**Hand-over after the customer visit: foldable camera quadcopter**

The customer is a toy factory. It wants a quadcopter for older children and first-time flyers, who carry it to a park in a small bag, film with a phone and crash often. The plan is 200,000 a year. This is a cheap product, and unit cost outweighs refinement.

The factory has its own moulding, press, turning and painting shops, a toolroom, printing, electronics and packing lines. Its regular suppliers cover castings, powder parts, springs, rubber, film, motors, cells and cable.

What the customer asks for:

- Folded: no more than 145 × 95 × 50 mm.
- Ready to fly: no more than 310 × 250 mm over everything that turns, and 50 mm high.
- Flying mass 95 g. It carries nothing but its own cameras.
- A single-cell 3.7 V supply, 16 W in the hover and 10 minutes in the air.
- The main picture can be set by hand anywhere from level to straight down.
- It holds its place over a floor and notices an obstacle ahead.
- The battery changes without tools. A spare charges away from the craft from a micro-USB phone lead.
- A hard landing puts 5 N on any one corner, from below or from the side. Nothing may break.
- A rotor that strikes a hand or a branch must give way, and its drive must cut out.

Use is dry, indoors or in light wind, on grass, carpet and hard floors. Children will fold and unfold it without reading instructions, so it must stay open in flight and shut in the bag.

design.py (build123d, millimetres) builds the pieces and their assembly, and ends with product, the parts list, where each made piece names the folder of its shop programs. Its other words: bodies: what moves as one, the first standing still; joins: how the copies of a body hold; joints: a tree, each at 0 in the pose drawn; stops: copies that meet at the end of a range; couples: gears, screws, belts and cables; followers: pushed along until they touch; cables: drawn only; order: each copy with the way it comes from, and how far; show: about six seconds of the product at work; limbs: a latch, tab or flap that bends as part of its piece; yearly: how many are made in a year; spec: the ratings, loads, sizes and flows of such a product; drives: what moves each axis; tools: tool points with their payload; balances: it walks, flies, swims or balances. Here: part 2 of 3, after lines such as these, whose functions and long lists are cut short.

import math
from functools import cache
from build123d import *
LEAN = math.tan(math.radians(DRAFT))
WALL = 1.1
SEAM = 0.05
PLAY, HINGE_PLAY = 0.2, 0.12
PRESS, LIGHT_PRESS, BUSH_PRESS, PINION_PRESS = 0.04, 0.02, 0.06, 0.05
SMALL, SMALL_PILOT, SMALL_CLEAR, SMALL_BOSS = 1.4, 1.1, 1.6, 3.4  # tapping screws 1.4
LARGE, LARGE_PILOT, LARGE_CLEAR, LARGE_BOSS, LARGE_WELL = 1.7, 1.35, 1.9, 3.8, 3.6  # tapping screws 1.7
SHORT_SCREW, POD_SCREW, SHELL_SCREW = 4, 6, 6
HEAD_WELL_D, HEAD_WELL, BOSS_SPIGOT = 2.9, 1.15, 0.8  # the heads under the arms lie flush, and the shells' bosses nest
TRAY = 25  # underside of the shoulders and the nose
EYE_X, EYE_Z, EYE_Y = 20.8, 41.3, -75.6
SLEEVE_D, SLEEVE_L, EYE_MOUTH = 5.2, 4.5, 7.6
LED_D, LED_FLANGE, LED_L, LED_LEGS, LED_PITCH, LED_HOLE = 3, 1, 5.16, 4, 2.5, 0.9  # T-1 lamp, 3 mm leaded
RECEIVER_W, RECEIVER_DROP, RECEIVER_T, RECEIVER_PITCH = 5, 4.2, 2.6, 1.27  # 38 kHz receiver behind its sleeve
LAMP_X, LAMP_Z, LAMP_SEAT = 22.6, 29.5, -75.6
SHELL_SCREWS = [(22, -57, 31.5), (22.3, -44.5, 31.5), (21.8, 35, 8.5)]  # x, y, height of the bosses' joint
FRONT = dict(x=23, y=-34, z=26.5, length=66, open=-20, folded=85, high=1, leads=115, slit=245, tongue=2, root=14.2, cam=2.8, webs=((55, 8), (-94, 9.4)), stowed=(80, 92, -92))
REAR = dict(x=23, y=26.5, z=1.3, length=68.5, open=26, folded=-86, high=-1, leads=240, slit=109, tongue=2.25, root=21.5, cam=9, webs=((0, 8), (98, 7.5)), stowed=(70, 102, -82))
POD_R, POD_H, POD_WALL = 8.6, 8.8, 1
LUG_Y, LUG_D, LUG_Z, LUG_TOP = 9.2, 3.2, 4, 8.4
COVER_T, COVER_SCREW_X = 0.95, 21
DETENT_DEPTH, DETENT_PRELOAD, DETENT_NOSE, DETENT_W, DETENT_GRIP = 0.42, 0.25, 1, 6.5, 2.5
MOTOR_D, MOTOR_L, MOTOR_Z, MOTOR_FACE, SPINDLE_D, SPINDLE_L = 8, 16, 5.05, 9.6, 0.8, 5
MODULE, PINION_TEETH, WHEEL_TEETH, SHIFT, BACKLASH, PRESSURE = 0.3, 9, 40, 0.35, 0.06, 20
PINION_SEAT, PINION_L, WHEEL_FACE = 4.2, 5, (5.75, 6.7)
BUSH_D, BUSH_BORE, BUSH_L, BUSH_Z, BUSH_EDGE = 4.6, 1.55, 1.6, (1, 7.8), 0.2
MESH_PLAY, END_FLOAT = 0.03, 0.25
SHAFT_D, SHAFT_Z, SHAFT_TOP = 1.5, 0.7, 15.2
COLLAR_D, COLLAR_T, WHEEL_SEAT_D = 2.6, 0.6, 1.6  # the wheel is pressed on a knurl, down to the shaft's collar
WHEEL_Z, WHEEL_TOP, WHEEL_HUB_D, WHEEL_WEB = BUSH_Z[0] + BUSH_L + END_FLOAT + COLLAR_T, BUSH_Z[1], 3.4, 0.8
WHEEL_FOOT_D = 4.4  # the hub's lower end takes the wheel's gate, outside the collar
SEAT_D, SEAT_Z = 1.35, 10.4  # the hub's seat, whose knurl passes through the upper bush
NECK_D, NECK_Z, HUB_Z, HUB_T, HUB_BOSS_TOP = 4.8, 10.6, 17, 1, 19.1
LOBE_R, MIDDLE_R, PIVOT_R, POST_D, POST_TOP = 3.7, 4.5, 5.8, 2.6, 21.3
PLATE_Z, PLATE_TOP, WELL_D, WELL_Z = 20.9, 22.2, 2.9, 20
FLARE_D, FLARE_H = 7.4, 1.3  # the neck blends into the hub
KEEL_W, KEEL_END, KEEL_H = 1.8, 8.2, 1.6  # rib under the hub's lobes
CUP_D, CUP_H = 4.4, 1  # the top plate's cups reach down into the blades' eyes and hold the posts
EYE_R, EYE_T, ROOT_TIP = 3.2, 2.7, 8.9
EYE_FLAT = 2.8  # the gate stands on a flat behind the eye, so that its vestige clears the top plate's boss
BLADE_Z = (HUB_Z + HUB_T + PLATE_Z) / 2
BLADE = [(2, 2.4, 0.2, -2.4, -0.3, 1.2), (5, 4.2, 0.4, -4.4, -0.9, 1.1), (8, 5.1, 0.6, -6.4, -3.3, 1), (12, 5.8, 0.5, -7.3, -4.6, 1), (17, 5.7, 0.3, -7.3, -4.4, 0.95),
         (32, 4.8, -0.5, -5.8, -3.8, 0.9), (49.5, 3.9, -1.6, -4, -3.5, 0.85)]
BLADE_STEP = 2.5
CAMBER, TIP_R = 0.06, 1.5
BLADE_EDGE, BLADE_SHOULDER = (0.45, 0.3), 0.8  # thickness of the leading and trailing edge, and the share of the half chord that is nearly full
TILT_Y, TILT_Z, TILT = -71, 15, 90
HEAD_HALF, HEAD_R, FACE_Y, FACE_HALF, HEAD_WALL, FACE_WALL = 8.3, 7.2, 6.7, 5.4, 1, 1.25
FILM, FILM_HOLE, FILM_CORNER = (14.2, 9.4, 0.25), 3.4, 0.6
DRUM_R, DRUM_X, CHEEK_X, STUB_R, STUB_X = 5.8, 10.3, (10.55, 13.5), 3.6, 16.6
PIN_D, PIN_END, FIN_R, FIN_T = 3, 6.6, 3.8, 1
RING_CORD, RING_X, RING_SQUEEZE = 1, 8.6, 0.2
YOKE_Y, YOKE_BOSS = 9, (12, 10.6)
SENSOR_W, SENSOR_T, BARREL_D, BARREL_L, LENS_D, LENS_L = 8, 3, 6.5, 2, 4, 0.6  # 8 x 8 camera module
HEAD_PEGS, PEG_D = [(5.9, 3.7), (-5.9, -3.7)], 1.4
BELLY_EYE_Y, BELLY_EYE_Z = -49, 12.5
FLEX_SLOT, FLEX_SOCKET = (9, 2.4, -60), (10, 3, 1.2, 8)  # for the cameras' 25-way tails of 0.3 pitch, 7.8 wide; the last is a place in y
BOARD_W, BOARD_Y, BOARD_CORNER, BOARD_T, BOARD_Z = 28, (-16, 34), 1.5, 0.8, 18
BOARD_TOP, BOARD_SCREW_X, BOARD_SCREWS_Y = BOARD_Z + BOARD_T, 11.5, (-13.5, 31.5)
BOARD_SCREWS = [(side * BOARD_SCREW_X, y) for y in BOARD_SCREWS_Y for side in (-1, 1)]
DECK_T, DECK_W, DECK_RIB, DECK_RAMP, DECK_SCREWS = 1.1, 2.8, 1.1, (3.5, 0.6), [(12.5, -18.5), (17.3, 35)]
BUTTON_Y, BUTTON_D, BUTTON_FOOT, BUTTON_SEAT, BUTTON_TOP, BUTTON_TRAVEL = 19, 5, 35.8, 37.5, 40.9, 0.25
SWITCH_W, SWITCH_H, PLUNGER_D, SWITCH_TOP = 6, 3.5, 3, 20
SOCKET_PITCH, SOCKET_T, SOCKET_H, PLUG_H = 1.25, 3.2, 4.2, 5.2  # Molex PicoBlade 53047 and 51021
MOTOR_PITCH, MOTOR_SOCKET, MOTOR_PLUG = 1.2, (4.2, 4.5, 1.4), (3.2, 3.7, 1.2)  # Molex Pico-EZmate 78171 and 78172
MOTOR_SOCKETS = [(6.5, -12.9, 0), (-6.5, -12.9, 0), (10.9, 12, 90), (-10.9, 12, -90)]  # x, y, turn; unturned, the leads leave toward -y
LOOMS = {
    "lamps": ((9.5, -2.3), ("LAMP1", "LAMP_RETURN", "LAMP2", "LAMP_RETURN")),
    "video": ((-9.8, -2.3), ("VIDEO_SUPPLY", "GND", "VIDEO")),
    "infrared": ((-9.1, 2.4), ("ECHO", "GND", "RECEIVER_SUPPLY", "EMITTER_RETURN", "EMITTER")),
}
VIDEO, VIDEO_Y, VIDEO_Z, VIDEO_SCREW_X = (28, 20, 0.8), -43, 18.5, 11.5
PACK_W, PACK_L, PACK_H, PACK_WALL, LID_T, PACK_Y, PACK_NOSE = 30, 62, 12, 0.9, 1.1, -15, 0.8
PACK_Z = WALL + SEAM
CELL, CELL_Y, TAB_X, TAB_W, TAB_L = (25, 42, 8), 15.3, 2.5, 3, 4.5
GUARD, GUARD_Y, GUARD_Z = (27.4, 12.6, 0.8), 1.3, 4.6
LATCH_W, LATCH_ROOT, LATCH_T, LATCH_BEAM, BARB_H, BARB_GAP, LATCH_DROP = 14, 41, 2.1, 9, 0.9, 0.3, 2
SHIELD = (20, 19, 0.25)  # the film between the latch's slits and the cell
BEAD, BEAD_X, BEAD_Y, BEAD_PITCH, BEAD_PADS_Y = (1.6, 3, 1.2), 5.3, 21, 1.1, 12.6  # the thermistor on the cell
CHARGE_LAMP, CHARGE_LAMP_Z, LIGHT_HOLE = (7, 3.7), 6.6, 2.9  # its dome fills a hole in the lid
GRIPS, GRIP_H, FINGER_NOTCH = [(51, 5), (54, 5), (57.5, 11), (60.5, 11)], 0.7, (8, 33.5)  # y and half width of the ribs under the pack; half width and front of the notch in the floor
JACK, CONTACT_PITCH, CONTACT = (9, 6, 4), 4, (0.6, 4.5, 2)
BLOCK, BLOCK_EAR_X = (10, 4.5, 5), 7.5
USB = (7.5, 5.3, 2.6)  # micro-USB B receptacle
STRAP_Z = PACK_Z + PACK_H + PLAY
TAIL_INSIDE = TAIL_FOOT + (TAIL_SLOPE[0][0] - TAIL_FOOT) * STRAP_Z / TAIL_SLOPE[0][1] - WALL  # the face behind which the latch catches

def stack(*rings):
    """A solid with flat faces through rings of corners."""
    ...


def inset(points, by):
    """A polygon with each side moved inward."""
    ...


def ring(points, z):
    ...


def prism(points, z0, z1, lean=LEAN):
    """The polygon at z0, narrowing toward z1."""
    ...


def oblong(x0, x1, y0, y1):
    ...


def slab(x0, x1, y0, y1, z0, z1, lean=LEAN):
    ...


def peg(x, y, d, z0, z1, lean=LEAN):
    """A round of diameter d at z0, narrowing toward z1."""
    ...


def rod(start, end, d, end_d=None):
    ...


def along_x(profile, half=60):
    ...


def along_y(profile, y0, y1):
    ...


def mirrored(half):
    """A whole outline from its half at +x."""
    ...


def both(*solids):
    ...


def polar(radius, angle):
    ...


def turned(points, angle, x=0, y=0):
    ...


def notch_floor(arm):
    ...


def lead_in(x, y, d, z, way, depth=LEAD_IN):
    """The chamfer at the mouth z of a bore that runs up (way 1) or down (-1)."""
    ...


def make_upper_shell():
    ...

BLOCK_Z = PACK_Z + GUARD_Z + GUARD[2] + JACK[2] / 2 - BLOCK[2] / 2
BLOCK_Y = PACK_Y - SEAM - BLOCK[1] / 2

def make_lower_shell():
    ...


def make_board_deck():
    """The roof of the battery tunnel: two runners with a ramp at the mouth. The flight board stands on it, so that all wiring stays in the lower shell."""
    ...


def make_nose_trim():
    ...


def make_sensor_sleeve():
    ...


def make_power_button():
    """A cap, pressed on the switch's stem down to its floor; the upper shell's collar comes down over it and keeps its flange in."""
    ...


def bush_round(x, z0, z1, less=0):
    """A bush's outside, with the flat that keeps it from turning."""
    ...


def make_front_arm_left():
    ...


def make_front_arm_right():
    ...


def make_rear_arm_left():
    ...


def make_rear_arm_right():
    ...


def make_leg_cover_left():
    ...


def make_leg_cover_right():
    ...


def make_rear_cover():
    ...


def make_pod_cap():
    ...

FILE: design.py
# Drive

BASE_R = MODULE * PINION_TEETH / 2 * math.cos(math.radians(PRESSURE))
PINION_ROOT, PINION_TIP = (MODULE * (PINION_TEETH / 2 + SHIFT + k) for k in (-1.25, 1))
RATIO = WHEEL_TEETH / PINION_TEETH
MESH_Z = MOTOR_Z - WHEEL_Z + MESH_PLAY
WHEEL_RIM = MESH_Z + PINION_TIP + 0.25 * MODULE


def half_tooth(radius):
    """Half the angle that a pinion tooth spans at this radius, in radians."""
    involute, pressure = lambda a: math.tan(a) - a, math.radians(PRESSURE)
    return (math.pi / 2 + 2 * SHIFT * math.tan(pressure)) / PINION_TEETH + involute(pressure) - involute(math.acos(min(BASE_R / radius, 1)))


def make_pinion():
    """Pressed on the motor's plain shaft, down to the floor of its bore. A ground core pin holds the bore to 0.01; damp and hot, 0.03 of the press is left, three times what the peak torque needs."""
    spot = lambda radius, way, turn: polar(radius, turn + way * math.degrees(half_tooth(radius)))
    with BuildPart() as pinion:
        with BuildSketch():
            with BuildLine():
                for k in range(PINION_TEETH):
                    turn, radii = 360 * k / PINION_TEETH, (BASE_R, 0.55 * BASE_R + 0.45 * PINION_TIP, PINION_TIP)
                    for way in (-1, 1):
                        Line(spot(PINION_ROOT, way, turn), spot(BASE_R, way, turn))
                        ThreePointArc(*[spot(r, way, turn) for r in radii])
                    Line(spot(PINION_TIP, -1, turn), spot(PINION_TIP, 1, turn))
                    Line(spot(PINION_ROOT, 1, turn), spot(PINION_ROOT, -1, turn + 360 / PINION_TEETH))
            make_face()
        extrude(amount=PINION_L)
        add([peg(0, 0, SPINDLE_D - PINION_PRESS, 0, PINION_SEAT, 0), lead_in(0, 0, SPINDLE_D - PINION_PRESS, 0, 1)], mode=Mode.SUBTRACT)
    return pinion.part


def wheel_tooth(turn):
    """A crown tooth: at each radius a rack that rolls on the pinion, its flanks flatter toward the rim."""
    sections, root, tip = [], WHEEL_RIM + 0.05, MESH_Z + PINION_ROOT + 0.25 * MODULE
    for radius in (WHEEL_FACE[0], sum(WHEEL_FACE) / 2, WHEEL_FACE[1]):
        rolling = radius / RATIO
        slope = math.tan(math.acos(min(BASE_R / rolling, 0.975)))
        half = math.pi * radius / WHEEL_TEETH - rolling * half_tooth(rolling) - BACKLASH / 2
        corners = [(half + slope * (z - MESH_Z - rolling), z) for z in (root, tip)]
        sections.append(Wire.make_polygon([(*turned([(radius, v)], turn)[0], z) for v, z in mirrored(corners)]))
    return Solid.make_loft(sections, ruled=True)


def make_crown_wheel():
    rim, outer, hub, foot = WHEEL_RIM, WHEEL_FACE[1] + 0.03, WHEEL_HUB_D / 2, WHEEL_FOOT_D / 2
    bore, top, back = (WHEEL_SEAT_D - PRESS) / 2, WHEEL_TOP - WHEEL_Z, WHEEL_RIM + WHEEL_WEB
    with BuildPart() as wheel:
        with BuildSketch(Plane.XZ):
            Polygon((bore, 0.2), (bore + 0.2, 0), (foot - 0.06, 0), (foot, rim - 0.6), (2 * hub, rim), (outer, rim), (outer, back), (hub + 0.1, back), (hub, top), (bore + 0.2, top), (bore, top - 0.2), align=None)
        revolve(axis=Axis.Z)
        add([wheel_tooth(360 * k / WHEEL_TEETH) for k in range(WHEEL_TEETH)])
    return wheel.part


def shaft_profile(stock=0):
    """From the lower end: journal, collar, the wheel's seat, journal, the hub's seat. The journals are headed with stock for grinding."""
    journal, collar, wheel, hub, edge = SHAFT_D / 2 + stock, COLLAR_D / 2, WHEEL_SEAT_D / 2, SEAT_D / 2, 0.2
    rows = [(0, SHAFT_Z), (SHAFT_D / 2 - edge, SHAFT_Z), (journal, SHAFT_Z + edge + stock), (journal, WHEEL_Z - COLLAR_T), (collar, WHEEL_Z - COLLAR_T), (collar, WHEEL_Z), (wheel, WHEEL_Z), (wheel, WHEEL_TOP - 0.5),
            (journal, WHEEL_TOP - 0.3), (journal, SEAT_Z - edge), (hub, SEAT_Z), (hub, SHAFT_TOP - edge), (hub - edge, SHAFT_TOP), (0, SHAFT_TOP)]
    return [(r, round(z - SHAFT_Z, 2)) for r, z in rows]


def make_rotor_shaft():
    """Knurled where the crown wheel and the hub are pressed on, hardened, and ground at its journals: the arm gives way before it takes a set."""
    with BuildPart() as shaft:
        with BuildSketch(Plane.XZ):
            Polygon(*shaft_profile(), align=None)
        revolve(axis=Axis.Z)
    return shaft.part


def make_bush():
    with BuildPart() as bush:
        add(bush_round(0, 0, BUSH_L))
        chamfer(bush.edges().filter_by(Plane.XY), BUSH_EDGE)
        add([peg(0, 0, BUSH_BORE, 0, BUSH_L, 0), lead_in(0, 0, BUSH_BORE, 0, 1, BUSH_EDGE / 2), lead_in(0, 0, BUSH_BORE, BUSH_L, -1, BUSH_EDGE / 2)], mode=Mode.SUBTRACT)
    return bush.part


def make_motor_can():
    with BuildPart() as can:
        Cylinder(MOTOR_D / 2, MOTOR_L, align=(Align.CENTER, Align.CENTER, Align.MAX))
        fillet(can.edges().filter_by(GeomType.CIRCLE), 0.3)
        Cylinder(SPINDLE_D / 2 + 0.02, MOTOR_L - 3, align=(Align.CENTER, Align.CENTER, Align.MAX), mode=Mode.SUBTRACT)
    return can.part


def make_motor_shaft():
    with BuildPart() as spindle:
        add(peg(0, 0, SPINDLE_D, 3.05 - MOTOR_L, SPINDLE_L, 0))
        chamfer(spindle.edges().group_by(Axis.Z)[-1], 0.1)
    return spindle.part


# Rotor


def lobes():
    with BuildSketch() as plan:
        Circle(MIDDLE_R)
        with GridLocations(2 * PIVOT_R, 1, 2, 1):
            Circle(LOBE_R)
        fillet([v for v in plan.vertices() if abs(v.Y) > 1], 1.5)
    return plan.sketch


def make_rotor_hub():
    plate, bore = HUB_Z - NECK_Z, SHAFT_TOP - NECK_Z
    with BuildPart() as hub:
        extrude(lobes().moved(Location((0, 0, plate))), amount=HUB_T)
        add([peg(0, 0, NECK_D, plate, 0), peg(0, 0, NECK_D - 0.6, plate, HUB_BOSS_TOP - NECK_Z, 0)])
        add(rod((0, 0, plate), (0, 0, plate - FLARE_H), FLARE_D, NECK_D - 0.2))
        add(along_y(mirrored([(KEEL_END, plate + 0.1), (KEEL_END, plate - 0.1), (NECK_D / 2 - 0.4, plate - KEEL_H)]), -KEEL_W / 2, KEEL_W / 2))
        add([peg(x, 0, POST_D, plate, POST_TOP - NECK_Z) for x in (-PIVOT_R, PIVOT_R)])
        chamfer(hub.edges().group_by(Axis.Z)[-1], 0.15)
        add([peg(0, 0, SEAT_D - LIGHT_PRESS, 0, bore, 0), rod((0, 0, 0), (0, 0, 0.3), SEAT_D + 0.5, SEAT_D - LIGHT_PRESS), peg(0, 0, SMALL_PILOT, 0, 12, 0)], mode=Mode.SUBTRACT)
    return hub.part


def make_hub_plate():
    with BuildPart() as plate:
        extrude(lobes(), amount=PLATE_TOP - PLATE_Z)
        fillet(plate.edges().group_by(Axis.Z)[-1], 0.4)
        add(peg(0, 0, NECK_D - 0.1, 0, HUB_BOSS_TOP - PLATE_Z, 0))
        add([peg(0, 0, WELL_D, WELL_Z - PLATE_Z, 3, 0), peg(0, 0, SMALL_CLEAR, -3, 3, 0)], mode=Mode.SUBTRACT)
        for x in (-PIVOT_R, PIVOT_R):
            add(peg(x, 0, CUP_D, 0, -CUP_H, 0))
            add([peg(x, 0, POST_D - LIGHT_PRESS, -CUP_H, POST_TOP - PLATE_Z, 0), lead_in(x, 0, POST_D - LIGHT_PRESS, -CUP_H, 1, 0.2)], mode=Mode.SUBTRACT)
    return plate.part


def blade_rows():
    """The blade's rows at even steps, on curves that never overshoot them."""
    rates = [[(v - u) / (b[0] - a[0]) for u, v in zip(a, b)] for a, b in zip(BLADE, BLADE[1:])]
    slopes = [rates[0], *([2 * p * q / (p + q) if p * q > 0 else 0 for p, q in zip(a, b)] for a, b in zip(rates, rates[1:])), rates[-1]]
    rows = []
    for step in range(round((BLADE[-1][0] - BLADE[0][0]) / BLADE_STEP) + 1):
        x = BLADE[0][0] + step * BLADE_STEP
        k = min(sum(row[0] <= x for row in BLADE), len(rates)) - 1
        h = BLADE[k + 1][0] - BLADE[k][0]
        t = (x - BLADE[k][0]) / h
        rows.append([(1 - t) ** 2 * ((1 + 2 * t) * a + t * h * p) + t * t * ((3 - 2 * t) * b + (t - 1) * h * q) for a, b, p, q in zip(BLADE[k], BLADE[k + 1], slopes[k], slopes[k + 1])])
    return rows


def camber_line(row, hand, way=0):
    """Points across a blade section from its leading edge: on its middle line, or on its back (way 1) or face (-1)."""
    x, y0, z0, y1, z1, thick = row
    bow, upright = CAMBER * (y0 - y1) * min(x / 10, 1), math.hypot(1, (z0 - z1) / (y0 - y1)) / 2
    stations = [(-1, BLADE_EDGE[0]), (-BLADE_SHOULDER, 0.9 * thick), (0, thick), (BLADE_SHOULDER, 0.85 * thick), (1, BLADE_EDGE[1])]
    return [(x, hand * (y0 + y1 + u * (y1 - y0)) / 2, (z0 + z1 + u * (z1 - z0)) / 2 + bow * (1 - u * u) + way * t * upright) for u, t in stations]


def blade(hand):
    sections = []
    for row in blade_rows():
        back, face = (camber_line(row, hand, way) for way in (1, -1))
        curves = [Edge.make_spline(points, parameters=[-1, -BLADE_SHOULDER, 0, BLADE_SHOULDER, 1]) for points in (back, face[::-1])]
        sections.append(Wire([curves[0], Edge.make_line(back[-1], face[-1]), curves[1], Edge.make_line(face[0], back[0])]))
    with BuildSketch() as root:
        Circle(EYE_R)
        with Locations((ROOT_TIP - 2, hand * 0.4)):
            Circle(2)
        Polygon((0.6, 0.1 - EYE_R), (ROOT_TIP - 1.8, hand * 0.4 - 1.96), (ROOT_TIP - 1.8, hand * 0.4 + 1.96), (0.6, EYE_R - 0.1), align=None)
        split(bisect_by=Plane.YZ.offset(-EYE_FLAT))
    with BuildPart() as wing:
        add(Solid.make_loft(sections))
        x, lead, _, trail, *_ = BLADE[-1]
        with BuildSketch() as tip:
            Polygon(*[(u, hand * v) for u, v in ((0, -12), (x - 6, trail - 1.5), (x - 0.2, trail + 0.2), (x - 0.2, lead - 0.2), (x - 6, lead + 1.2), (0, 12))][::hand], align=None)
            fillet(tip.vertices().group_by(Axis.X)[-1], TIP_R)
        extrude(amount=8, both=True, mode=Mode.INTERSECT)
        extrude(root.sketch, amount=EYE_T / 2, both=True)
        add([peg(0, 0, POST_D + PLAY, -3, 3, 0), peg(0, 0, CUP_D + 2 * PLAY, EYE_T / 2 - CUP_H, 3, 0)], mode=Mode.SUBTRACT)
        with BuildSketch(Plane.XY.offset(EYE_T / 2)) as pocket:
            Polygon((3.2, hand * 0.2 - 1.9), (ROOT_TIP - 0.8, hand * 0.4 - 1.05), (ROOT_TIP - 0.8, hand * 0.4 + 1.05), (3.2, hand * 0.2 + 1.9), align=None)
            fillet(pocket.vertices(), 1)
        extrude(amount=-0.7, mode=Mode.SUBTRACT)
    return wing.part


def make_blade_a():
    """Turns anticlockwise, seen from above."""
    return blade(1)


def make_blade_b():
    return blade(-1)


# Nose camera: the origin is on the tilt axis, and the housing splits at y = 0


def tapered(half, way, bevel=0):
    """Limits a housing half to +-half in x, with draft from the split and a bevel at its far corners."""
    plan = [(half, 0), (half - 8 * LEAN, way * 5.2), (half - 8 * LEAN - 2 * bevel, way * 8)] if bevel else [(half, 0), (half - 12 * LEAN, way * 8)]
    return stack(*[ring(mirrored(plan), z) for z in (-12, 12)])


def head_block(wall):
    with BuildPart() as block:
        with BuildSketch(Plane.YZ):
            with BuildLine():
                r, y, z = HEAD_R - wall, FACE_Y - FACE_WALL * wall / HEAD_WALL, FACE_HALF - 0.5 * wall
                ThreePointArc((0, r), (r, 0), (0, -r))
                for way in (1, -1):
                    TangentArc((0, way * r), (-y, way * z), tangent=(-1, -way * 0.03))
                Line((-y, z), (-y, -z))
            make_face()
        extrude(amount=HEAD_HALF + 1, both=True)
    return block.part


def head_half(way):
    with BuildPart() as half:
        add(head_block(0) & tapered(HEAD_HALF, way, 0.6))
        add(rod((-DRUM_X, 0, 0), (DRUM_X, 0, 0), 2 * DRUM_R) & tapered(DRUM_X, way))
        add(head_block(HEAD_WALL) & tapered(HEAD_HALF - 1.3, way, 0.6), mode=Mode.SUBTRACT)
        for turn in (0, 180):
            x, z = (v - PEG_D / 2 - 0.95 for v in HEAD_PEGS[0])
            corner = stack(*[[(u, y, w) for u, w in turned(oblong(x - abs(y) * LEAN, HEAD_HALF - 1, z - abs(y) * LEAN, 8), turn)] for y in (0, way * 7)])
            add(corner & head_block(HEAD_WALL / 2))
        add(rod((-12, 0, 0), (12, 0, 0), PIN_D + PLAY), mode=Mode.SUBTRACT)
        # Groove of the friction ring, and the sector in which the yoke's fin travels between its stops
        add(rod((RING_X - 0.65, 0, 0), (RING_X + 0.65, 0, 0), PIN_D + 2 * (RING_CORD - RING_SQUEEZE)), mode=Mode.SUBTRACT)
        add(rod((-RING_X, 0, 0), (-12, 0, 0), 2 * FIN_R + 0.5) & slab(-13, 0, -FIN_T / 2, 8, -8, FIN_T / 2, 0), mode=Mode.SUBTRACT)
    return half.part


def make_camera_front():
    width, height, film = FILM
    half = SENSOR_W / 2 + 0.1
    with BuildPart() as front:
        add(head_half(-1))
        add([slab(-2, 2, -FACE_Y + 0.6, -2.7, way * half, way * 6.8, 0) & head_block(HEAD_WALL / 2) for way in (1, -1)])
        add(slab(-width / 2 - 0.1, width / 2 + 0.1, -9, -FACE_Y + film, -height / 2 - 0.1, height / 2 + 0.1, 0), mode=Mode.SUBTRACT)
        add(rod((0, -9, 0), (0, -4, 0), LENS_D + 0.3), mode=Mode.SUBTRACT)
        add([rod((x, 0, z), (x, -2.6, z), PEG_D + 2 * SEAM) for x, z in HEAD_PEGS], mode=Mode.SUBTRACT)
    return front.part


def make_camera_back():
    with BuildPart() as back:
        add(head_half(1))
        add([rod((x, 0, z), (x, -2.2, z), PEG_D) for x, z in HEAD_PEGS])
        chamfer(back.edges().group_by(Axis.Y)[0], 0.2)
        add(slab(-FLEX_SLOT[0] / 2, FLEX_SLOT[0] / 2, 4, 9, -1.2, 1.2, 0), mode=Mode.SUBTRACT)
    return back.part


def make_camera_window():
    with BuildPart() as film:
        with BuildSketch():
            RectangleRounded(FILM[0], FILM[1], FILM_CORNER)
            Circle(FILM_HOLE / 2, mode=Mode.SUBTRACT)
        extrude(amount=FILM[2])
    return film.part


def double_drafted(x0, x1, y0, y1, height):
    return stack(*[ring(inset(oblong(x0, x1, y0, y1), abs(z) * LEAN), z) for z in (-height, 0, height)])


def yoke_notch():
    """The way of the camera's flex through the yoke's bridge."""
    return slab(-FLEX_SLOT[0] / 2 - 0.5, FLEX_SLOT[0] / 2 + 0.5, YOKE_Y - 2, YOKE_Y + 2, 4, -0.6)


def yoke_pockets(more=0):
    """The cheeks are cored out from below."""
    return both(slab(CHEEK_X[0] + 1.2 - more, STUB_X - 1.4 + more, -1.8 - more, YOKE_Y - 2.5 + more, -7, 1.8 + more))


def make_camera_yoke():
    (inner, outer), top = CHEEK_X, TRAY - TILT_Z
    with BuildPart() as side:
        with BuildSketch(Plane.YZ.offset(inner)):
            Circle(DRUM_R)
        extrude(amount=outer - inner)
        chamfer(side.edges().group_by(Axis.X)[-1], 0.8)
        add(double_drafted(inner + 0.01, outer - 0.01, -9, 9, 7), mode=Mode.INTERSECT)
    with BuildPart() as stub:
        with BuildSketch(Plane.YZ.offset(outer - 0.5)):
            SlotCenterPoint((YOKE_Y / 2 - 1.3, 0), (0, 0), 2 * STUB_R)
        extrude(amount=STUB_X - outer + 0.5)
        fillet(stub.edges().group_by(Axis.X)[-1], 1)
        add(double_drafted(outer - 0.49, STUB_X - 0.01, -9, 15, 7), mode=Mode.INTERSECT)
    with BuildPart() as yoke:
        add(both(side.part, stub.part, rod((PIN_END, 0, 0), (inner + 1, 0, 0), PIN_D)))
        chamfer([e for e in yoke.edges().filter_by(GeomType.CIRCLE) if abs(abs(e.arc_center.X) - PIN_END) < 0.01], 0.3)
        add(double_drafted(-outer - 1, outer + 1, YOKE_Y - 0.5, YOKE_Y + 0.9, 3))
        add(yoke_notch(), mode=Mode.SUBTRACT)
        add(slab(-inner - 1, -RING_X - 0.25, 0, FIN_R, -FIN_T / 2, FIN_T / 2, 0))
        add(both(peg(*YOKE_BOSS, SMALL_BOSS + 0.3, 0, top), peg(*YOKE_BOSS, SMALL_BOSS + 0.3, 0, -3)))
        add(both(peg(*YOKE_BOSS, SMALL_PILOT, top, top - 4.2, 0)) + yoke_pockets(), mode=Mode.SUBTRACT)
    return yoke.part


def make_camera_module():
    """The lens looks along +z; the barrel's face is z = 0."""
    with BuildPart() as module:
        add([peg(0, 0, BARREL_D, -BARREL_L, 0, 0), slab(-SENSOR_W / 2, SENSOR_W / 2, -SENSOR_W / 2, SENSOR_W / 2, -BARREL_L - SENSOR_T, -BARREL_L, 0)])
    return module.part


def make_camera_lens():
    with BuildPart() as lens:
        Cylinder(LENS_D / 2, LENS_L, align=(Align.CENTER, Align.CENTER, Align.MIN))
        fillet(lens.edges().group_by(Axis.Z)[-1], 0.4)
    return lens.part


# Battery pack: the origin is the middle of its front bottom edge

RIM_Z = PACK_H - LID_T
GUARD_TOP = GUARD_Z + GUARD[2]
USB_Y = GUARD_Y + GUARD[1] / 2
BARB_Y = TAIL_INSIDE - PACK_Y - BARB_GAP
CELL_END, CELL_TOP = CELL_Y + CELL[1], PACK_WALL + CELL[2]
SHIELD_Y = CELL_END + 1.3 - SHIELD[1] / 2
NOTCH_FIT = 0.15


def pack_plan():
    return mirrored([(PACK_W / 2 - PACK_NOSE, 0), (PACK_W / 2, PACK_NOSE), (PACK_W / 2, PACK_L)])


def pack_room(wall):
    return prism(inset(pack_plan(), wall - 2 * LEAN), RIM_Z + 2, wall)


def pack_notches():
    jack, usb = JACK[0] / 2 + NOTCH_FIT + 0.05, USB[0] / 2 + NOTCH_FIT + 0.05
    return [slab(-jack, jack, -8, 2, RIM_Z + 1, GUARD_TOP - 0.1), slab(PACK_W / 2 - 2, PACK_W, USB_Y - usb, USB_Y + usb, RIM_Z + 1, GUARD_TOP - 0.1),
            slab(-LATCH_W / 2 - 0.6, LATCH_W / 2 + 0.6, PACK_L - 2, PACK_L + 8, RIM_Z + 1, RIM_Z - LATCH_DROP)]


def make_pack_tub():
    with BuildPart() as tub:
        add(prism(pack_plan(), RIM_Z, 0))
        chamfer(tub.edges().group_by(Axis.Z)[0], 0.5)
        add([pack_room(PACK_WALL), *pack_notches()], mode=Mode.SUBTRACT)
        add(both(slab(10, 11, 0.6, CELL_Y - 0.6, 0.5, GUARD_Z)))
        add(both(slab(5, PACK_W / 2 - 0.6, CELL_Y - 1.15, CELL_Y - 0.15, 0.5, GUARD_TOP + 0.8)))
        # A wall shuts the cell off from the latch's notch, and ribs underneath give the finger a hold
        add(slab(0.6 - PACK_W / 2, PACK_W / 2 - 0.6, CELL_END + 0.3, CELL_END + 1.4, 0.5, CELL_TOP))
        add([along_x([(y - 0.5, 0.1), (y - 0.45, -GRIP_H), (y + 0.3, -GRIP_H), (y + 0.9, 0.1)], half) for y, half in GRIPS])
    return tub.part


def make_pack_lid():
    with BuildPart() as lid:
        with BuildSketch():
            Polygon(*pack_plan(), align=None)
        extrude(amount=LID_T)
        chamfer(lid.edges().group_by(Axis.Z)[-1].sort_by(Axis.Y)[0], 0.4)
        # Lips that locate it in the tub, tongues that shut the notches over the sockets, and the hole of the charging lamp
        add(both(slab(PACK_W / 2 - PACK_WALL - 1, PACK_W / 2 - PACK_WALL - 0.05, CELL_Y, PACK_L - PACK_WALL - 0.05, 0, -0.9, 0), slab(6, 12, PACK_WALL + 0.05, PACK_WALL + 1, 0, -0.9, 0)))
        add(slab(-JACK[0] / 2 - SEAM, JACK[0] / 2 + SEAM, SEAM, PACK_WALL + 0.3, 0, GUARD_TOP + JACK[2] + SEAM - RIM_Z, 0))
        add(slab(PACK_W / 2 - PACK_WALL - 0.35, PACK_W / 2 - SEAM, USB_Y - USB[0] / 2 - 0.1, USB_Y + USB[0] / 2 + 0.1, 0, GUARD_TOP + USB[2] + SEAM - RIM_Z))
        add(peg(*CHARGE_LAMP, LIGHT_HOLE, 0, LID_T, 0), mode=Mode.SUBTRACT)
        # The latch: a tapered tongue on a cross beam, with a barb and a thumb pad
        under, beam = LID_T - LATCH_T, LATCH_ROOT - LATCH_BEAM
        add(along_x([(beam - 3, 0.1), (beam, under), (LATCH_ROOT, under), (LATCH_ROOT + 3, 0.1)], PACK_W / 2 - PACK_WALL - 0.5))
        add(along_x([(LATCH_ROOT, 0.1), (LATCH_ROOT, under), (PACK_L - 2, 0), (PACK_L - 2, 0.1)], LATCH_W / 2 + 0.5))
        add(both(slab(LATCH_W / 2, LATCH_W / 2 + 1, LATCH_ROOT, PACK_L + 1, -LATCH_T, 2, 0)), mode=Mode.SUBTRACT)
        top = LID_T + BARB_H
        add(along_x([(BARB_Y - 3, 0.5), (BARB_Y - 3, LID_T), (BARB_Y - 0.5, top), (BARB_Y, top), (BARB_Y, 0.5)], LATCH_W / 2 - 1))
        add(along_x([(PACK_L - 3.6, 0.5), (PACK_L - 3.6, top + 0.4), (PACK_L - 2.8, top + 0.4), (PACK_L, LID_T + 0.2), (PACK_L, 0.5)], LATCH_W / 2))
    return lid.part


def make_cell_shield():
    with BuildPart() as film:
        with BuildSketch():
            RectangleRounded(SHIELD[0], SHIELD[1], FILM_CORNER)
        extrude(amount=SHIELD[2])
    return film.part


def block(x, y, z, edge=0):
    """A bought part's body, standing on z = 0."""
    with BuildPart() as part:
        Box(x, y, z, align=(Align.CENTER, Align.CENTER, Align.MIN))
        if edge:
            fillet(part.edges().filter_by(Axis.Y), edge)
    return part.part


def make_cell():
    with BuildPart() as cell:
        add(block(*CELL, 1.5))
        add(both(slab(TAB_X - TAB_W / 2, TAB_X + TAB_W / 2, -CELL[1] / 2 - TAB_L, 0, GUARD_TOP - PACK_WALL, GUARD_TOP - PACK_WALL + 0.15, 0)))
    return cell.part


def make_thermistor():
    return block(*BEAD, 0.3)


def make_guard_board():
    with BuildPart() as board:
        with BuildSketch():
            RectangleRounded(GUARD[0], GUARD[1], PACK_NOSE)
            with Locations((CHARGE_LAMP[0], CHARGE_LAMP[1] - USB_Y)), GridLocations(LED_PITCH, 1, 2, 1):
                Circle(LED_HOLE / 2, mode=Mode.SUBTRACT)
        extrude(amount=GUARD[2])
    return board.part


def contacts(y0, y1, z, more=0):
    thick, _, high = CONTACT
    return both(slab(CONTACT_PITCH / 2 - thick / 2 - more, CONTACT_PITCH / 2 + thick / 2 + more, y0, y1, z - high / 2 - more, z + high / 2 + more, 0))

def make_pack_jack():
    with BuildPart() as jack:
        add(block(*JACK))
        add(contacts(-JACK[1], JACK[1] / 2 - 1, JACK[2] / 2, 0.04), mode=Mode.SUBTRACT)
    return jack.part


def make_charging_socket():
    """Micro-USB B: the mouth is 6.9 x 1.85 and faces -y."""
    with BuildPart() as socket:
        add(block(*USB, 0.6))
        add(slab(-3.45, 3.45, -USB[1], 1, 0.38, 2.23, 0), mode=Mode.SUBTRACT)
        add(slab(-2.5, 2.5, -2, 1.5, 1.3, 1.9, 0))
    return socket.part


def make_contact_block():
    with BuildPart() as plug:
        add([block(*BLOCK), block(2 * BLOCK_EAR_X + 3.6, BLOCK[1] - 0.5, 1), *contacts(0, BLOCK[1] / 2 + CONTACT[1], BLOCK[2] / 2)])
        add(both(peg(BLOCK_EAR_X, 0, SMALL_CLEAR, -1, 2, 0)), mode=Mode.SUBTRACT)
    return plug.part


# Boards and what stands on them


def make_flight_board():
    with BuildPart() as board:
        with BuildSketch():
            with Locations((0, sum(BOARD_Y) / 2)):
                RectangleRounded(BOARD_W, BOARD_Y[1] - BOARD_Y[0], BOARD_CORNER)
            with Locations(*BOARD_SCREWS):
                Circle(SMALL_CLEAR / 2, mode=Mode.SUBTRACT)
        extrude(amount=BOARD_T)
    return board.part


def socket_width(poles):
    return SOCKET_PITCH * (poles - 1) + 3


def lead_socket(poles):
    with BuildPart() as socket:
        add(block(socket_width(poles), SOCKET_T, SOCKET_H))
        add(lead_plug(poles, -LIGHT_PRESS), mode=Mode.SUBTRACT)
    return socket.part


def lead_plug(poles, more=0):
    """Its rib keys it in the socket."""
    half = socket_width(poles) / 2 - 0.5 + more
    with BuildPart() as plug:
        add([slab(-half, half, -1.1 - more, 0.8 + more, 1, PLUG_H, 0), slab(-0.5 - more, 0.5 + more, 0, 1.2 + more, 1, PLUG_H, 0)])
    return plug.part


def motor_plug(more=0):
    """It snaps down into its socket, keyed by its two ears; the leads leave toward -y."""
    (width, length, high), back, floor = MOTOR_PLUG, -MOTOR_SOCKET[1] / 2, 0.35
    with BuildPart() as plug:
        add([slab(-width / 2 - more, width / 2 + more, back, back + length + more, floor, floor + high, 0), slab(-width / 2 - 0.2, width / 2 + 0.2, back + 1, back + 2, floor, floor + high, 0)])
    return plug.part


def make_motor_socket():
    with BuildPart() as socket:
        add(block(*MOTOR_SOCKET))
        add(motor_plug(-LIGHT_PRESS), mode=Mode.SUBTRACT)
    return socket.part


def make_switch_body():
    with BuildPart() as body:
        add(block(SWITCH_W, SWITCH_W, SWITCH_H))
        add([peg(0, 0, PLUNGER_D + 1.1, SWITCH_H - 1.5 - BUTTON_TRAVEL, SWITCH_H - 0.5, 0), peg(0, 0, PLUNGER_D + 0.1, SWITCH_H - 1, SWITCH_H + 1, 0)], mode=Mode.SUBTRACT)
    return body.part


def make_switch_plunger():
    with BuildPart() as plunger:
        add([peg(0, 0, PLUNGER_D + 1, SWITCH_H - 1.5, SWITCH_H - 0.5, 0), peg(0, 0, PLUNGER_D, SWITCH_H - 1, SWITCH_TOP, 0)])
    return plunger.part


def make_video_module():
    """A flex socket at each end of its top face: the nose camera's in front, the belly camera's behind."""
    width, depth, high, y = FLEX_SOCKET
    with BuildPart() as module:
        add([block(*VIDEO), slab(-7, 7, -4.5, 4.5, VIDEO[2], VIDEO[2] + 2, 0)])
        add([slab(-width / 2, width / 2, way * y - depth / 2, way * y + depth / 2, VIDEO[2], VIDEO[2] + high, 0) for way in (1, -1)])
        add(both(peg(VIDEO_SCREW_X, -5, SMALL_CLEAR, -1, 2, 0)), mode=Mode.SUBTRACT)
    return module.part


def make_infrared_receiver():
    """Its lens looks along +z into the sleeve, and its three legs are bent back."""
    half = RECEIVER_W / 2
    with BuildPart() as receiver:
        add(peg(0, 0, LED_D, 0, 2, 0))
        fillet(receiver.edges().group_by(Axis.Z)[-1], LED_D / 2 - 0.05)
        add([peg(0, 0, RECEIVER_W, -RECEIVER_T, 0, 0), slab(-half, half, -RECEIVER_DROP, 0, -RECEIVER_T, 0, 0)])
        add([slab(k * RECEIVER_PITCH - 0.25, k * RECEIVER_PITCH + 0.25, -RECEIVER_DROP, 0.4 - RECEIVER_DROP, -LED_FLANGE - LED_LEGS, -RECEIVER_T, 0) for k in (-1, 0, 1)])
    return receiver.part


def make_led():
    with BuildPart() as led:
        add([peg(0, 0, LED_D + 0.8, 0, LED_FLANGE, 0), peg(0, 0, LED_D, 0, LED_L, 0)])
        fillet(led.edges().group_by(Axis.Z)[-1], LED_D / 2 - 0.05)
        add(both(slab(LED_PITCH / 2 - 0.25, LED_PITCH / 2 + 0.25, -0.25, 0.25, -LED_LEGS, 0, 0)))
    return led.part


def make_friction_ring():
    with BuildPart() as o_ring:
        Torus((PIN_D + RING_CORD) / 2, RING_CORD / 2)
    return o_ring.part


def tapping_screw(d, length):
    head, high = 1.9 * d, 0.83 * d
    with BuildPart() as screw:
        with BuildSketch(Plane.XZ):
            Polygon((0, -length), (0.15, -length), (d / 2, 0.8 * d - length), (d / 2, 0), (head / 2, 0), (head / 2, 0.55 * high), (0.35 * head, high), (0, high), align=None)
        revolve(axis=Axis.Z)
        with BuildSketch(Plane.XY.offset(high)):
            Rectangle(1.05 * d, 0.25 * d)
            Rectangle(0.25 * d, 1.05 * d)
        extrude(amount=-0.55 * high, mode=Mode.SUBTRACT)
    return screw.part


# Where the arms and rotors stand: name, hinge, side, way of turning, angle of the hub, swing of each blade
ARMS = [("front left", FRONT, 1, -1, 59, (0, 10)), ("front right", FRONT, -1, 1, -49, (0, 15)), ("rear left", REAR, 1, 1, -53, (-10, 3)), ("rear right", REAR, -1, -1, 74, (11, -5))]
UPSIDE_DOWN = Rot(0, 180, 0)
ARM_AT = [Location((side * a["x"], a["y"], a["z"]), (0, 0, 90 + side * (a["open"] - 90))) for _, a, side, *_ in ARMS]
POD_AT = [at * Pos(a[1]["length"], 0, 0) for at, a in zip(ARM_AT, ARMS)]
MOTOR_AT = [at * Pos(-MOTOR_FACE, 0, MOTOR_Z) * Rot(0, 90, 0) for at in POD_AT]
ROTOR_AT = [Location(at.position, (0, 0, a[4])) for at, a in zip(POD_AT, ARMS)]
BLADE_AT = [[at * Rot(0, 0, 180 * k) * Pos(PIVOT_R, 0, BLADE_Z) * Rot(0, 0, swing) for k, swing in enumerate(a[5])] for at, a in zip(ROTOR_AT, ARMS)]
CAMERA_AT, PACK_AT = Pos(0, TILT_Y, TILT_Z), Pos(0, PACK_Y, PACK_Z)
FORWARD = Rot(90, 0, 0)
FRONT_EYE_AT = CAMERA_AT * Pos(0, FACE_WALL - FACE_Y, 0) * FORWARD
BELLY_EYE_AT = Pos(0, BELLY_EYE_Y, BELLY_EYE_Z + 1 - BARREL_L) * UPSIDE_DOWN
MOTOR_SOCKET_AT = [Location((x, y, BOARD_TOP), (0, 0, turn)) for x, y, turn in MOTOR_SOCKETS]
LOOM_AT = {name: Pos(*spot, BOARD_TOP) for name, (spot, _) in LOOMS.items()}
SENSOR_SEAT = EYE_Y + SLEEVE_L

if __name__ == "__main__":
    can, spindle, pinion, wheel, shaft, bush = make_motor_can(), make_motor_shaft(), make_pinion(), make_crown_wheel(), make_rotor_shaft(), make_bush()
    cap, hub, plate, blade_a, blade_b, rear_cover = make_pod_cap(), make_rotor_hub(), make_hub_plate(), make_blade_a(), make_blade_b(), make_rear_cover()
    led, sleeve, module, lens = make_led(), make_sensor_sleeve(), make_camera_module(), make_camera_lens()
    short, long, shell_screw = tapping_screw(SMALL, SHORT_SCREW), tapping_screw(SMALL, POD_SCREW), tapping_screw(LARGE, SHELL_SCREW)
    socket, plug = make_motor_socket(), motor_plug()
    assembly = Compound(children=[
        Location() * make_lower_shell(),  # Lower shell-1
        Location() * make_upper_shell(),  # Upper shell-1
        Location() * make_nose_trim(),  # Nose trim-1
        *[Pos(side * EYE_X, SENSOR_SEAT, EYE_Z) * FORWARD * sleeve for side in (1, -1)],  # Sensor sleeve
        Pos(EYE_X, SENSOR_SEAT + LED_FLANGE, EYE_Z) * FORWARD * led,  # Infrared emitter-1
        Pos(-EYE_X, SENSOR_SEAT, EYE_Z) * FORWARD * make_infrared_receiver(),  # Infrared receiver-1
        *[Pos(side * LAMP_X, LAMP_SEAT + LED_FLANGE, LAMP_Z) * FORWARD * led for side in (1, -1)],  # Lamp
        Pos(0, BUTTON_Y, BUTTON_FOOT) * make_power_button(),  # Power button-1
        Location() * make_board_deck(),  # Board deck-1
        *[Pos(side * x, y, STRAP_Z + DECK_T) * short for x, y in DECK_SCREWS for side in (1, -1)],  # Deck screw
        Pos(0, 0, BOARD_Z) * make_flight_board(),  # Flight board-1
        Pos(0, BUTTON_Y, BOARD_TOP) * make_switch_body(),  # Switch body-1
        Pos(0, BUTTON_Y, BOARD_TOP) * make_switch_plunger(),  # Switch plunger-1
        *[at * socket for at in MOTOR_SOCKET_AT],  # Motor socket
        *[at * plug for at in MOTOR_SOCKET_AT],  # Motor plug
        LOOM_AT["lamps"] * lead_socket(4),  # Loom socket-1
        LOOM_AT["lamps"] * lead_plug(4),  # Loom plug-1
        LOOM_AT["video"] * lead_socket(3),  # Video socket-1
        LOOM_AT["video"] * lead_plug(3),  # Video plug-1
        LOOM_AT["infrared"] * lead_socket(5),  # Sensor socket-1
        LOOM_AT["infrared"] * lead_plug(5),  # Sensor plug-1
        *[Pos(*spot, BOARD_TOP) * short for spot in BOARD_SCREWS],  # Board screw
        Pos(0, VIDEO_Y, VIDEO_Z) * make_video_module(),  # Video module-1
        *[Pos(side * VIDEO_SCREW_X, VIDEO_Y - 5, VIDEO_Z + VIDEO[2]) * short for side in (1, -1)],  # Video screw
        Pos(0, BLOCK_Y, BLOCK_Z) * make_contact_block(),  # Contact block-1
        *[Pos(side * BLOCK_EAR_X, BLOCK_Y, BLOCK_Z + 1) * short for side in (1, -1)],  # Contact screw
        *[at * module for at in (FRONT_EYE_AT, BELLY_EYE_AT)],  # Camera module
        *[at * lens for at in (FRONT_EYE_AT, BELLY_EYE_AT)],  # Camera lens
        CAMERA_AT * make_camera_yoke(),  # Camera yoke-1
        CAMERA_AT * make_camera_front(),  # Camera front-1
        CAMERA_AT * make_camera_back(),  # Camera back-1
        CAMERA_AT * Pos(0, FILM[2] - FACE_Y, 0) * FORWARD * make_camera_window(),  # Camera window-1
        CAMERA_AT * Pos(RING_X, 0, 0) * Rot(0, 90, 0) * make_friction_ring(),  # Friction ring-1
        *[Pos(side * YOKE_BOSS[0], TILT_Y + YOKE_BOSS[1], TRAY + WALL) * short for side in (1, -1)],  # Yoke screw
        *[Pos(side * x, y, z - WALL) * UPSIDE_DOWN * shell_screw for x, y, z in SHELL_SCREWS for side in (1, -1)],  # Shell screw
        ARM_AT[0] * make_front_arm_left(),  # Front arm left-1
        ARM_AT[1] * make_front_arm_right(),  # Front arm right-1
        ARM_AT[2] * make_rear_arm_left(),  # Rear arm left-1
        ARM_AT[3] * make_rear_arm_right(),  # Rear arm right-1
        ARM_AT[0] * make_leg_cover_left(),  # Leg cover left-1
        ARM_AT[1] * make_leg_cover_right(),  # Leg cover right-1
        *[at * rear_cover for at in ARM_AT[2:]],  # Rear cover
        *[at * Pos(COVER_SCREW_X, 0, HEAD_WELL) * UPSIDE_DOWN * short for at in ARM_AT],  # Cover screw
        *[at * Pos(0, way * LUG_Y, HEAD_WELL) * UPSIDE_DOWN * long for at in POD_AT for way in (1, -1)],  # Pod screw
        *[at * Pos(0, 0, POD_H) * cap for at in POD_AT],  # Pod cap
        *[at * can for at in MOTOR_AT],  # Motor can
        *[at * spindle for at in MOTOR_AT],  # Motor shaft
        *[at * Pos(0, 0, SPINDLE_L - PINION_SEAT) * pinion for at in MOTOR_AT],  # Pinion
        *[at * Pos(0, 0, WHEEL_Z) * wheel for at in POD_AT],  # Crown wheel
        *[at * Pos(0, 0, SHAFT_Z) * shaft for at in POD_AT],  # Rotor shaft
        *[at * Pos(0, 0, z) * bush for at in POD_AT for z in BUSH_Z],  # Bush
        *[at * Pos(0, 0, NECK_Z) * hub for at in ROTOR_AT],  # Rotor hub
        *[at * Pos(0, 0, PLATE_Z) * plate for at in ROTOR_AT],  # Hub plate
        *[at * Pos(0, 0, WELL_Z) * short for at in ROTOR_AT],  # Hub screw
        *[at * blade_a for at in BLADE_AT[1] + BLADE_AT[2]],  # Blade A
        *[at * blade_b for at in BLADE_AT[0] + BLADE_AT[3]],  # Blade B
        PACK_AT * make_pack_tub(),  # Pack tub-1
        PACK_AT * Pos(0, 0, RIM_Z) * make_pack_lid(),  # Pack lid-1
        PACK_AT * Pos(0, CELL_Y + CELL[1] / 2, PACK_WALL) * make_cell(),  # Cell-1
        PACK_AT * Pos(0, SHIELD_Y, CELL_TOP) * make_cell_shield(),  # Cell shield-1
        PACK_AT * Pos(BEAD_X, BEAD_Y, CELL_TOP) * make_thermistor(),  # Thermistor-1
        PACK_AT * Pos(0, USB_Y, GUARD_Z) * make_guard_board(),  # Guard board-1
        PACK_AT * Pos(0, JACK[1] / 2, GUARD_TOP) * make_pack_jack(),  # Pack jack-1
        PACK_AT * Pos(PACK_W / 2 - 0.3 - USB[1] / 2, USB_Y, GUARD_TOP) * Rot(0, 0, 90) * make_charging_socket(),  # Charging socket-1
        PACK_AT * Pos(*CHARGE_LAMP, CHARGE_LAMP_Z) * led,  # Charge lamp-1
    ])



GREY, BLACK = "#46474b plastic", "#2b2d31 plastic"


def made(name, material="ABS", finish=BLACK, **more):
    return {name: {"folder": name.lower().replace(" ", "_"), "material": material, "finish": finish, **more}}


def bought(name, what, finish, material, grams):
    return {name: {"bought": what, "finish": finish, "material": material, "grams": grams}}


MOTOR = "coreless DC motor 816, 3.7 V, 50000 rpm, 2 A"
SWITCH = "tactile switch 6 x 6 x 20, 1.6 N, sprung"
CAMERA = "camera module 8 x 8 on flex with a 7.8 mm tail, 90 degree lens"
PIECES = {
    **made("Lower shell", finish=GREY), **made("Upper shell", finish=GREY), **made("Nose trim", finish="silver paint"), **made("Sensor sleeve"), **made("Power button", finish=GREY),
    **made("Front arm left"), **made("Front arm right"), **made("Rear arm left"), **made("Rear arm right"), **made("Leg cover left"), **made("Leg cover right"), **made("Rear cover"),
    **made("Pod cap", finish="chrome"), **made("Pinion", "PA6", "white plastic"), **made("Crown wheel", "acetal (POM)", "white plastic"),
    **made("Rotor shaft", "stainless steel 420", "stainless steel"), **made("Bush", "sintered bronze", "bronze"),
    **made("Rotor hub"), **made("Hub plate"), **made("Blade A", "PP", GREY), **made("Blade B", "PP", GREY),
    **made("Camera yoke"), **made("Camera front"), **made("Camera back"), **made("Camera window", "PC", "#1b1c1f plastic"),
    **made("Board deck"), **made("Pack tub"), **made("Pack lid"), **made("Cell shield", "PC"), **made("Flight board", "FR4", "green plastic"), **made("Guard board", "FR4", "green plastic"),
    **bought("Motor can", MOTOR, "nickel", "steel", 3.5), **bought("Motor shaft", MOTOR, "steel", "steel", 0.07),
    **bought("Cell", "lithium polymer pouch cell 802540, 3.7 V 650 mAh 20C", "aluminium", "aluminium", 15), **bought("Thermistor", "NTC thermistor 10k, B 3380, bead on leads", "black plastic", "PA6", 0.03),
    **bought("Pack jack", "battery blade connector 2-pole 10 A, receptacle", "black plastic", "PA6", 0.4),
    **bought("Contact block", "battery blade connector 2-pole 10 A, plug with ears", "black plastic", "PA6", 0.5),
    **bought("Charging socket", "micro-USB B receptacle 5 V", "nickel", "steel", 0.2),
    **bought("Switch body", SWITCH, "nickel", "steel", 0.25), **bought("Switch plunger", SWITCH, "black plastic", "PA6", 0.15),
    **bought("Motor socket", "Molex Pico-EZmate header 78171, 2-pole 3 A", "black plastic", "PA6", 0.05), **bought("Motor plug", "Molex Pico-EZmate plug 78172, 2-pole 3 A", "black plastic", "PA6", 0.03),
    **bought("Loom socket", "Molex PicoBlade header 53047, 4-pole 1 A", "white plastic", "PA6", 0.1), **bought("Loom plug", "Molex PicoBlade plug 51021, 4-pole 1 A", "white plastic", "PA6", 0.07),
    **bought("Video socket", "Molex PicoBlade header 53047, 3-pole 1 A", "white plastic", "PA6", 0.08), **bought("Video plug", "Molex PicoBlade plug 51021, 3-pole 1 A", "white plastic", "PA6", 0.05),
    **bought("Sensor socket", "Molex PicoBlade header 53047, 5-pole 1 A", "white plastic", "PA6", 0.12), **bought("Sensor plug", "Molex PicoBlade plug 51021, 5-pole 1 A", "white plastic", "PA6", 0.09),
    **bought("Video module", "Wi-Fi video and optical flow controller board 3.7 V 0.8 W", "blue plastic", "FR4", 1.8),
    **bought("Camera module", CAMERA, "black plastic", "PC", 0.35), **bought("Camera lens", CAMERA, "#5a5560 plastic", "glass", 0.02),
    **bought("Infrared emitter", "infrared LED 3 mm 940 nm, 0.03 W pulsed", "black plastic", "acrylic", 0.1), **bought("Infrared receiver", "infrared receiver module 38 kHz with band-pass and gain control, 2.5 to 5.5 V", "black plastic", "acrylic", 0.2),
    "Lamp": {"bought": "LED 3", "finish": "clear"}, "Charge lamp": {"bought": "LED 3", "finish": "red plastic"}, "Friction ring": {"bought": "ORING 3x1"},
    **{f"{name} screw": {"bought": "TAPPING 1.4x4", "finish": "blackened steel"} for name in ("Board", "Deck", "Video", "Contact", "Yoke", "Cover", "Hub")},
    "Pod screw": {"bought": "TAPPING 1.4x6", "finish": "blackened steel"}, "Shell screw": {"bought": "TAPPING 1.7x6", "finish": "blackened steel"},
}


def of(piece, *numbers):
    return [f"{piece}-{n}" for n in numbers]


def world(at, x=0, y=0, z=0):
    return [round(v, 3) for v in (at * Pos(x, y, z)).position]


def heading(at, x, y, z):
    return [round(b - a, 4) for a, b in zip(at.position, (at * Pos(x, y, z)).position)]


def lead(d, colour, *stations):
    """A wire along straights with bent corners. A station is (body, corner); the ends are on terminals."""
    spots, through, radius = [Vector(p) for _, p in stations], [], 3.6 * d
    ways = [(b - a).normalized() for a, b in zip(spots, spots[1:])]
    through.append([stations[0][0], spots[0], ways[0]])
    for (body, _), spot, before, after in zip(stations[1:], spots[1:], ways, ways[1:]):
        back = radius * math.tan(math.radians(before.get_angle(after)) / 2)
        through += [[body, spot - before * back, before], [body, spot + after * back, after]] if back > 0.1 else [[body, spot, before]]
    through.append([stations[-1][0], spots[-1], ways[-1]])
    return {"d": d, "finish": colour + " plastic", "through": [[body, [round(v, 2) for v in spot], [round(v, 3) for v in way]] for body, spot, way in through]}


def in_frame(*corners):
    return [("frame", corner) for corner in corners]


UP, DOWN, PLUG_END = [0, 0, 1], [0, 0, -1], BOARD_TOP + PLUG_H
ARM_PIECES = ["Front arm left-1", "Front arm right-1", "Rear arm left-1", "Rear arm right-1"]
COVERS = ["Leg cover left-1", "Leg cover right-1", "Rear cover-1", "Rear cover-2"]
BLADES = [of("Blade B", 1, 2), of("Blade A", 1, 2), of("Blade A", 3, 4), of("Blade B", 3, 4)]
CAMERA_PIECES = ["Camera front-1", "Camera back-1", "Camera window-1", "Camera module-1", "Camera lens-1"]
PACK_PIECES = ["Pack tub-1", "Pack lid-1", "Cell-1", "Cell shield-1", "Thermistor-1", "Guard board-1", "Pack jack-1", "Charging socket-1", "Charge lamp-1"]
SOCKETS = [*of("Motor socket", 1, 2, 3, 4), "Loom socket-1", "Video socket-1", "Sensor socket-1"]
PLUGS = [socket.replace("socket", "plug") for socket in SOCKETS]
FOLDS = [side * (a["folded"] - a["open"]) for _, a, side, *_ in ARMS]
BLADE_AHEAD, BLADE_BACK = 113.5, 98  # a blade swings until it meets the top plate or the hub
LATCH_BEND, DETENT_BEND = -4.8, 3.6
# Through 40:9 at 85 per cent a motor gives its rotor 3.5 mN m at 1.5 A and 4.7 at 2 A. A rotor takes about 2.9 mN m at 6200 rpm to hover,
# and lifts 1.45 times a quarter of the weight at 7500 rpm on a full cell.
ROTOR_RATED, ROTOR_PEAK, ROTOR_RPM = 0.0035, 0.0047, 7500


def stowed(n, turns=0):
    """A rotor set across its arm, with both blades laid back along it."""
    name, a, side, spin, hub, swings = ARMS[n]
    across, *laid = a["stowed"]
    turn = (90 + side * (a["open"] + across - 90) - hub) % (360 * spin) + 360 * spin * turns
    return {f"{name} rotor": turn, **{f"{name} blade {k + 1}": side * laid[k] - swings[k] for k in (0, 1)}}


bodies = {"frame": ["Lower shell-1"], "camera": CAMERA_PIECES, "pack": PACK_PIECES, "button": ["Power button-1", "Switch plunger-1"]}
joints, joins, stops, couples, drives, limbs, followers, cables, arm_steps, rotor_steps = ([] for _ in range(10))
for n, (name, a, side, spin, _, swings) in enumerate(ARMS):
    k, beam, lid, at = n + 1, ARM_PIECES[n], COVERS[n], ARM_AT[n]
    can, spindle, pinion, wheel, shaft, cap, hub, plate = (f"{piece}-{k}" for piece in ("Motor can", "Motor shaft", "Pinion", "Crown wheel", "Rotor shaft", "Pod cap", "Rotor hub", "Hub plate"))
    bushes, screws = of("Bush", 2 * k - 1, 2 * k), [f"Cover screw-{k}", *of("Pod screw", 2 * k - 1, 2 * k)]
    bodies |= {f"{name} arm": [beam, lid, can, cap, *bushes, *screws], f"{name} armature": [spindle, pinion], f"{name} rotor": [shaft, wheel, hub, plate, f"Hub screw-{k}"]}
    bodies |= {f"{name} blade {b + 1}": [BLADES[n][b]] for b in (0, 1)}
    first = {**stowed(n), **({**stowed(n + 2), f"{ARMS[n + 2][0]} fold": FOLDS[n + 2]} if a is FRONT else {})}
    joints += [
        {"name": f"{name} fold", "type": "hinge", "on": "frame", "moves": f"{name} arm", "at": world(at), "axis": UP, "range": sorted((0, FOLDS[n])), "after": first, "holds_by": ["Upper shell-1", beam]},
        {"name": f"{name} rotor", "type": "hinge", "on": f"{name} arm", "moves": f"{name} rotor", "at": world(POD_AT[n]), "axis": UP},
        {"name": f"{name} motor", "type": "hinge", "on": f"{name} arm", "moves": f"{name} armature", "at": world(MOTOR_AT[n]), "axis": heading(at, 1, 0, 0)},
        *[{"name": f"{name} blade {b + 1}", "type": "hinge", "on": f"{name} rotor", "moves": f"{name} blade {b + 1}", "at": world(BLADE_AT[n][b]), "axis": UP,
           "range": sorted((spin * BLADE_AHEAD - swings[b], -spin * BLADE_BACK - swings[b])), "holds_by": "load"} for b in (0, 1)]]
    stops += [{"joint": f"{name} blade {b + 1}", "at": spin * angle - swings[b], "between": [BLADES[n][b], piece]} for b in (0, 1) for angle, piece in ((BLADE_AHEAD, plate), (-BLADE_BACK, hub))]
    stops += [{"joint": f"{name} fold", "at": 0, "between": [beam, "Upper shell-1" if a is FRONT else "Lower shell-1"]}, {"joint": f"{name} fold", "at": FOLDS[n], "between": [beam, "Lower shell-1"]}]
    couples.append({"follows": f"{name} motor", "drive": f"{name} rotor", "ratio": RATIO, "between": [pinion, wheel]})
    drives.append({"joint": f"{name} rotor", "by": [can, spindle], "rated": ROTOR_RATED, "peak": ROTOR_PEAK, "speed": ROTOR_RPM * 6})
    joins += [[bushes[0], lid, "press"], [bushes[1], beam, "press"], [pinion, spindle, "press"], [wheel, shaft, "press"], [hub, shaft, "press"]]
    joins += [[can, beam, "glue"], [cap, beam, "glue"]]  # the motor is bedded in silicone, which peels for a repair; the cap is cemented
    xs, root = sorted(side * (a["x"] - notch_floor(a) - r) for r in (-0.5, a["tongue"] + 0.3)), a["z"] + a["root"]
    limbs.append({"name": f"{name} detent", "of": "Upper shell-1", "box": [[xs[0], a["y"] - DETENT_W / 2 - 0.4, a["z"] + a["cam"] - DETENT_GRIP - 0.1], [xs[1], a["y"] + DETENT_W / 2 + 0.4, root]],
                  "at": [sum(xs) / 2, a["y"], root], "axis": [0, side, 0], "range": [0, DETENT_BEND]})
    followers.append({"joint": f"{name} detent", "between": [f"{name} detent", beam], "toward": -1})
    arm_steps.append({"group": f"{name} arm", "steps": [
        {"put": [beam]}, {"put": [bushes[1]], "from": DOWN, "travel": 12},
        {"group": f"{name} spindle", "steps": [{"put": [shaft]}, {"put": [wheel], "from": UP, "travel": 14}]}, {"put": [f"@{name} spindle"], "from": DOWN, "travel": 20},
        {"group": f"{name} motor", "steps": [{"put": [can, spindle]}, {"put": [pinion], "from": heading(at, 1, 0, 0), "travel": 8}]}, {"put": [f"@{name} motor"], "from": DOWN, "travel": 15},
        {"group": f"{name} cover", "steps": [{"put": [lid]}, {"put": [bushes[0]], "from": UP, "travel": 8}]}, {"put": [f"@{name} cover"], "from": DOWN, "travel": 12},
        {"put": screws, "from": DOWN, "travel": 10}, {"put": [cap], "from": UP, "travel": 15}]})
    rotor_steps += [{"put": [hub], "from": UP, "travel": 12}, {"put": BLADES[n], "from": UP, "travel": 10}, {"put": [plate], "from": UP, "travel": 10}, {"put": [f"Hub screw-{k}"], "from": UP, "travel": 10}]

joints += [
    {"name": "camera tilt", "type": "hinge", "on": "frame", "moves": "camera", "at": [0, TILT_Y, TILT_Z], "axis": [1, 0, 0], "range": [0, TILT], "holds_by": ["Friction ring-1", "Camera front-1"]},
    {"name": "pack", "type": "slide", "on": "frame", "moves": "pack", "at": [0, PACK_Y + PACK_L / 2, PACK_Z + PACK_H / 2], "axis": [0, 1, 0], "range": [0, PACK_L], "comes_out": True,
     "after": {"latch": LATCH_BEND}, "holds_by": ["Pack lid-1", "Upper shell-1"]},
    {"name": "button", "type": "slide", "on": "frame", "moves": "button", "at": [0, BUTTON_Y, BUTTON_SEAT], "axis": DOWN, "range": [0, BUTTON_TRAVEL], "holds_by": ["Switch plunger-1", "Switch body-1"]}]
stops += [{"joint": "camera tilt", "at": 0, "between": ["Camera back-1", "Camera yoke-1"]}, {"joint": "camera tilt", "at": TILT, "between": ["Camera front-1", "Camera yoke-1"]},
          {"joint": "pack", "at": 0, "between": ["Pack tub-1", "Lower shell-1"]},
          *[{"joint": "button", "at": end, "between": ["Switch plunger-1", "Switch body-1"]} for end in (0, BUTTON_TRAVEL)]]
limbs.append({"name": "latch", "of": "Pack lid-1", "box": [[-LATCH_W / 2 - 0.4, LATCH_ROOT, -LATCH_T], [LATCH_W / 2 + 0.4, PACK_L + 0.5, 3]], "at": world(PACK_AT, 0, LATCH_ROOT, PACK_H - LATCH_T / 2), "axis": [1, 0, 0], "range": [LATCH_BEND, 0]})
# The plugs grip by their friction locks; adhesive holds the cell, its shield, its thermistor and the camera's window; the ridge on the pack's lid melts in the weld and is left out
joins += [
    ["Nose trim-1", "Upper shell-1", "glue"], *[[sleeve, "Nose trim-1", "glue"] for sleeve in of("Sensor sleeve", 1, 2)],
    ["Infrared emitter-1", "Sensor sleeve-1", "glue"], ["Infrared receiver-1", "Sensor sleeve-2", "glue"], *[[lamp, "Lower shell-1", "glue"] for lamp in of("Lamp", 1, 2)],
    *[[part, "Flight board-1", "solder"] for part in ["Switch body-1", *SOCKETS]], *[[plug, socket, "press"] for plug, socket in zip(PLUGS, SOCKETS)], ["Power button-1", "Switch plunger-1", "press"],
    *[[part, "Cell-1", "glue"] for part in ("Cell shield-1", "Thermistor-1")],
    *[[f"Camera lens-{k}", f"Camera module-{k}", "glue"] for k in (1, 2)], ["Camera module-1", "Camera front-1", "glue"], ["Camera module-2", "Lower shell-1", "glue"], ["Camera window-1", "Camera front-1", "glue"], ["Camera back-1", "Camera front-1", "glue"],
    ["Pack lid-1", "Pack tub-1", "weld"], ["Cell-1", "Pack tub-1", "glue"], ["Guard board-1", "Pack tub-1", "glue"], *[[part, "Guard board-1", "solder"] for part in ("Cell-1", "Pack jack-1", "Charging socket-1", "Charge lamp-1")]]

AHEAD, ASTERN = [0, -1, 0], [0, 1, 0]
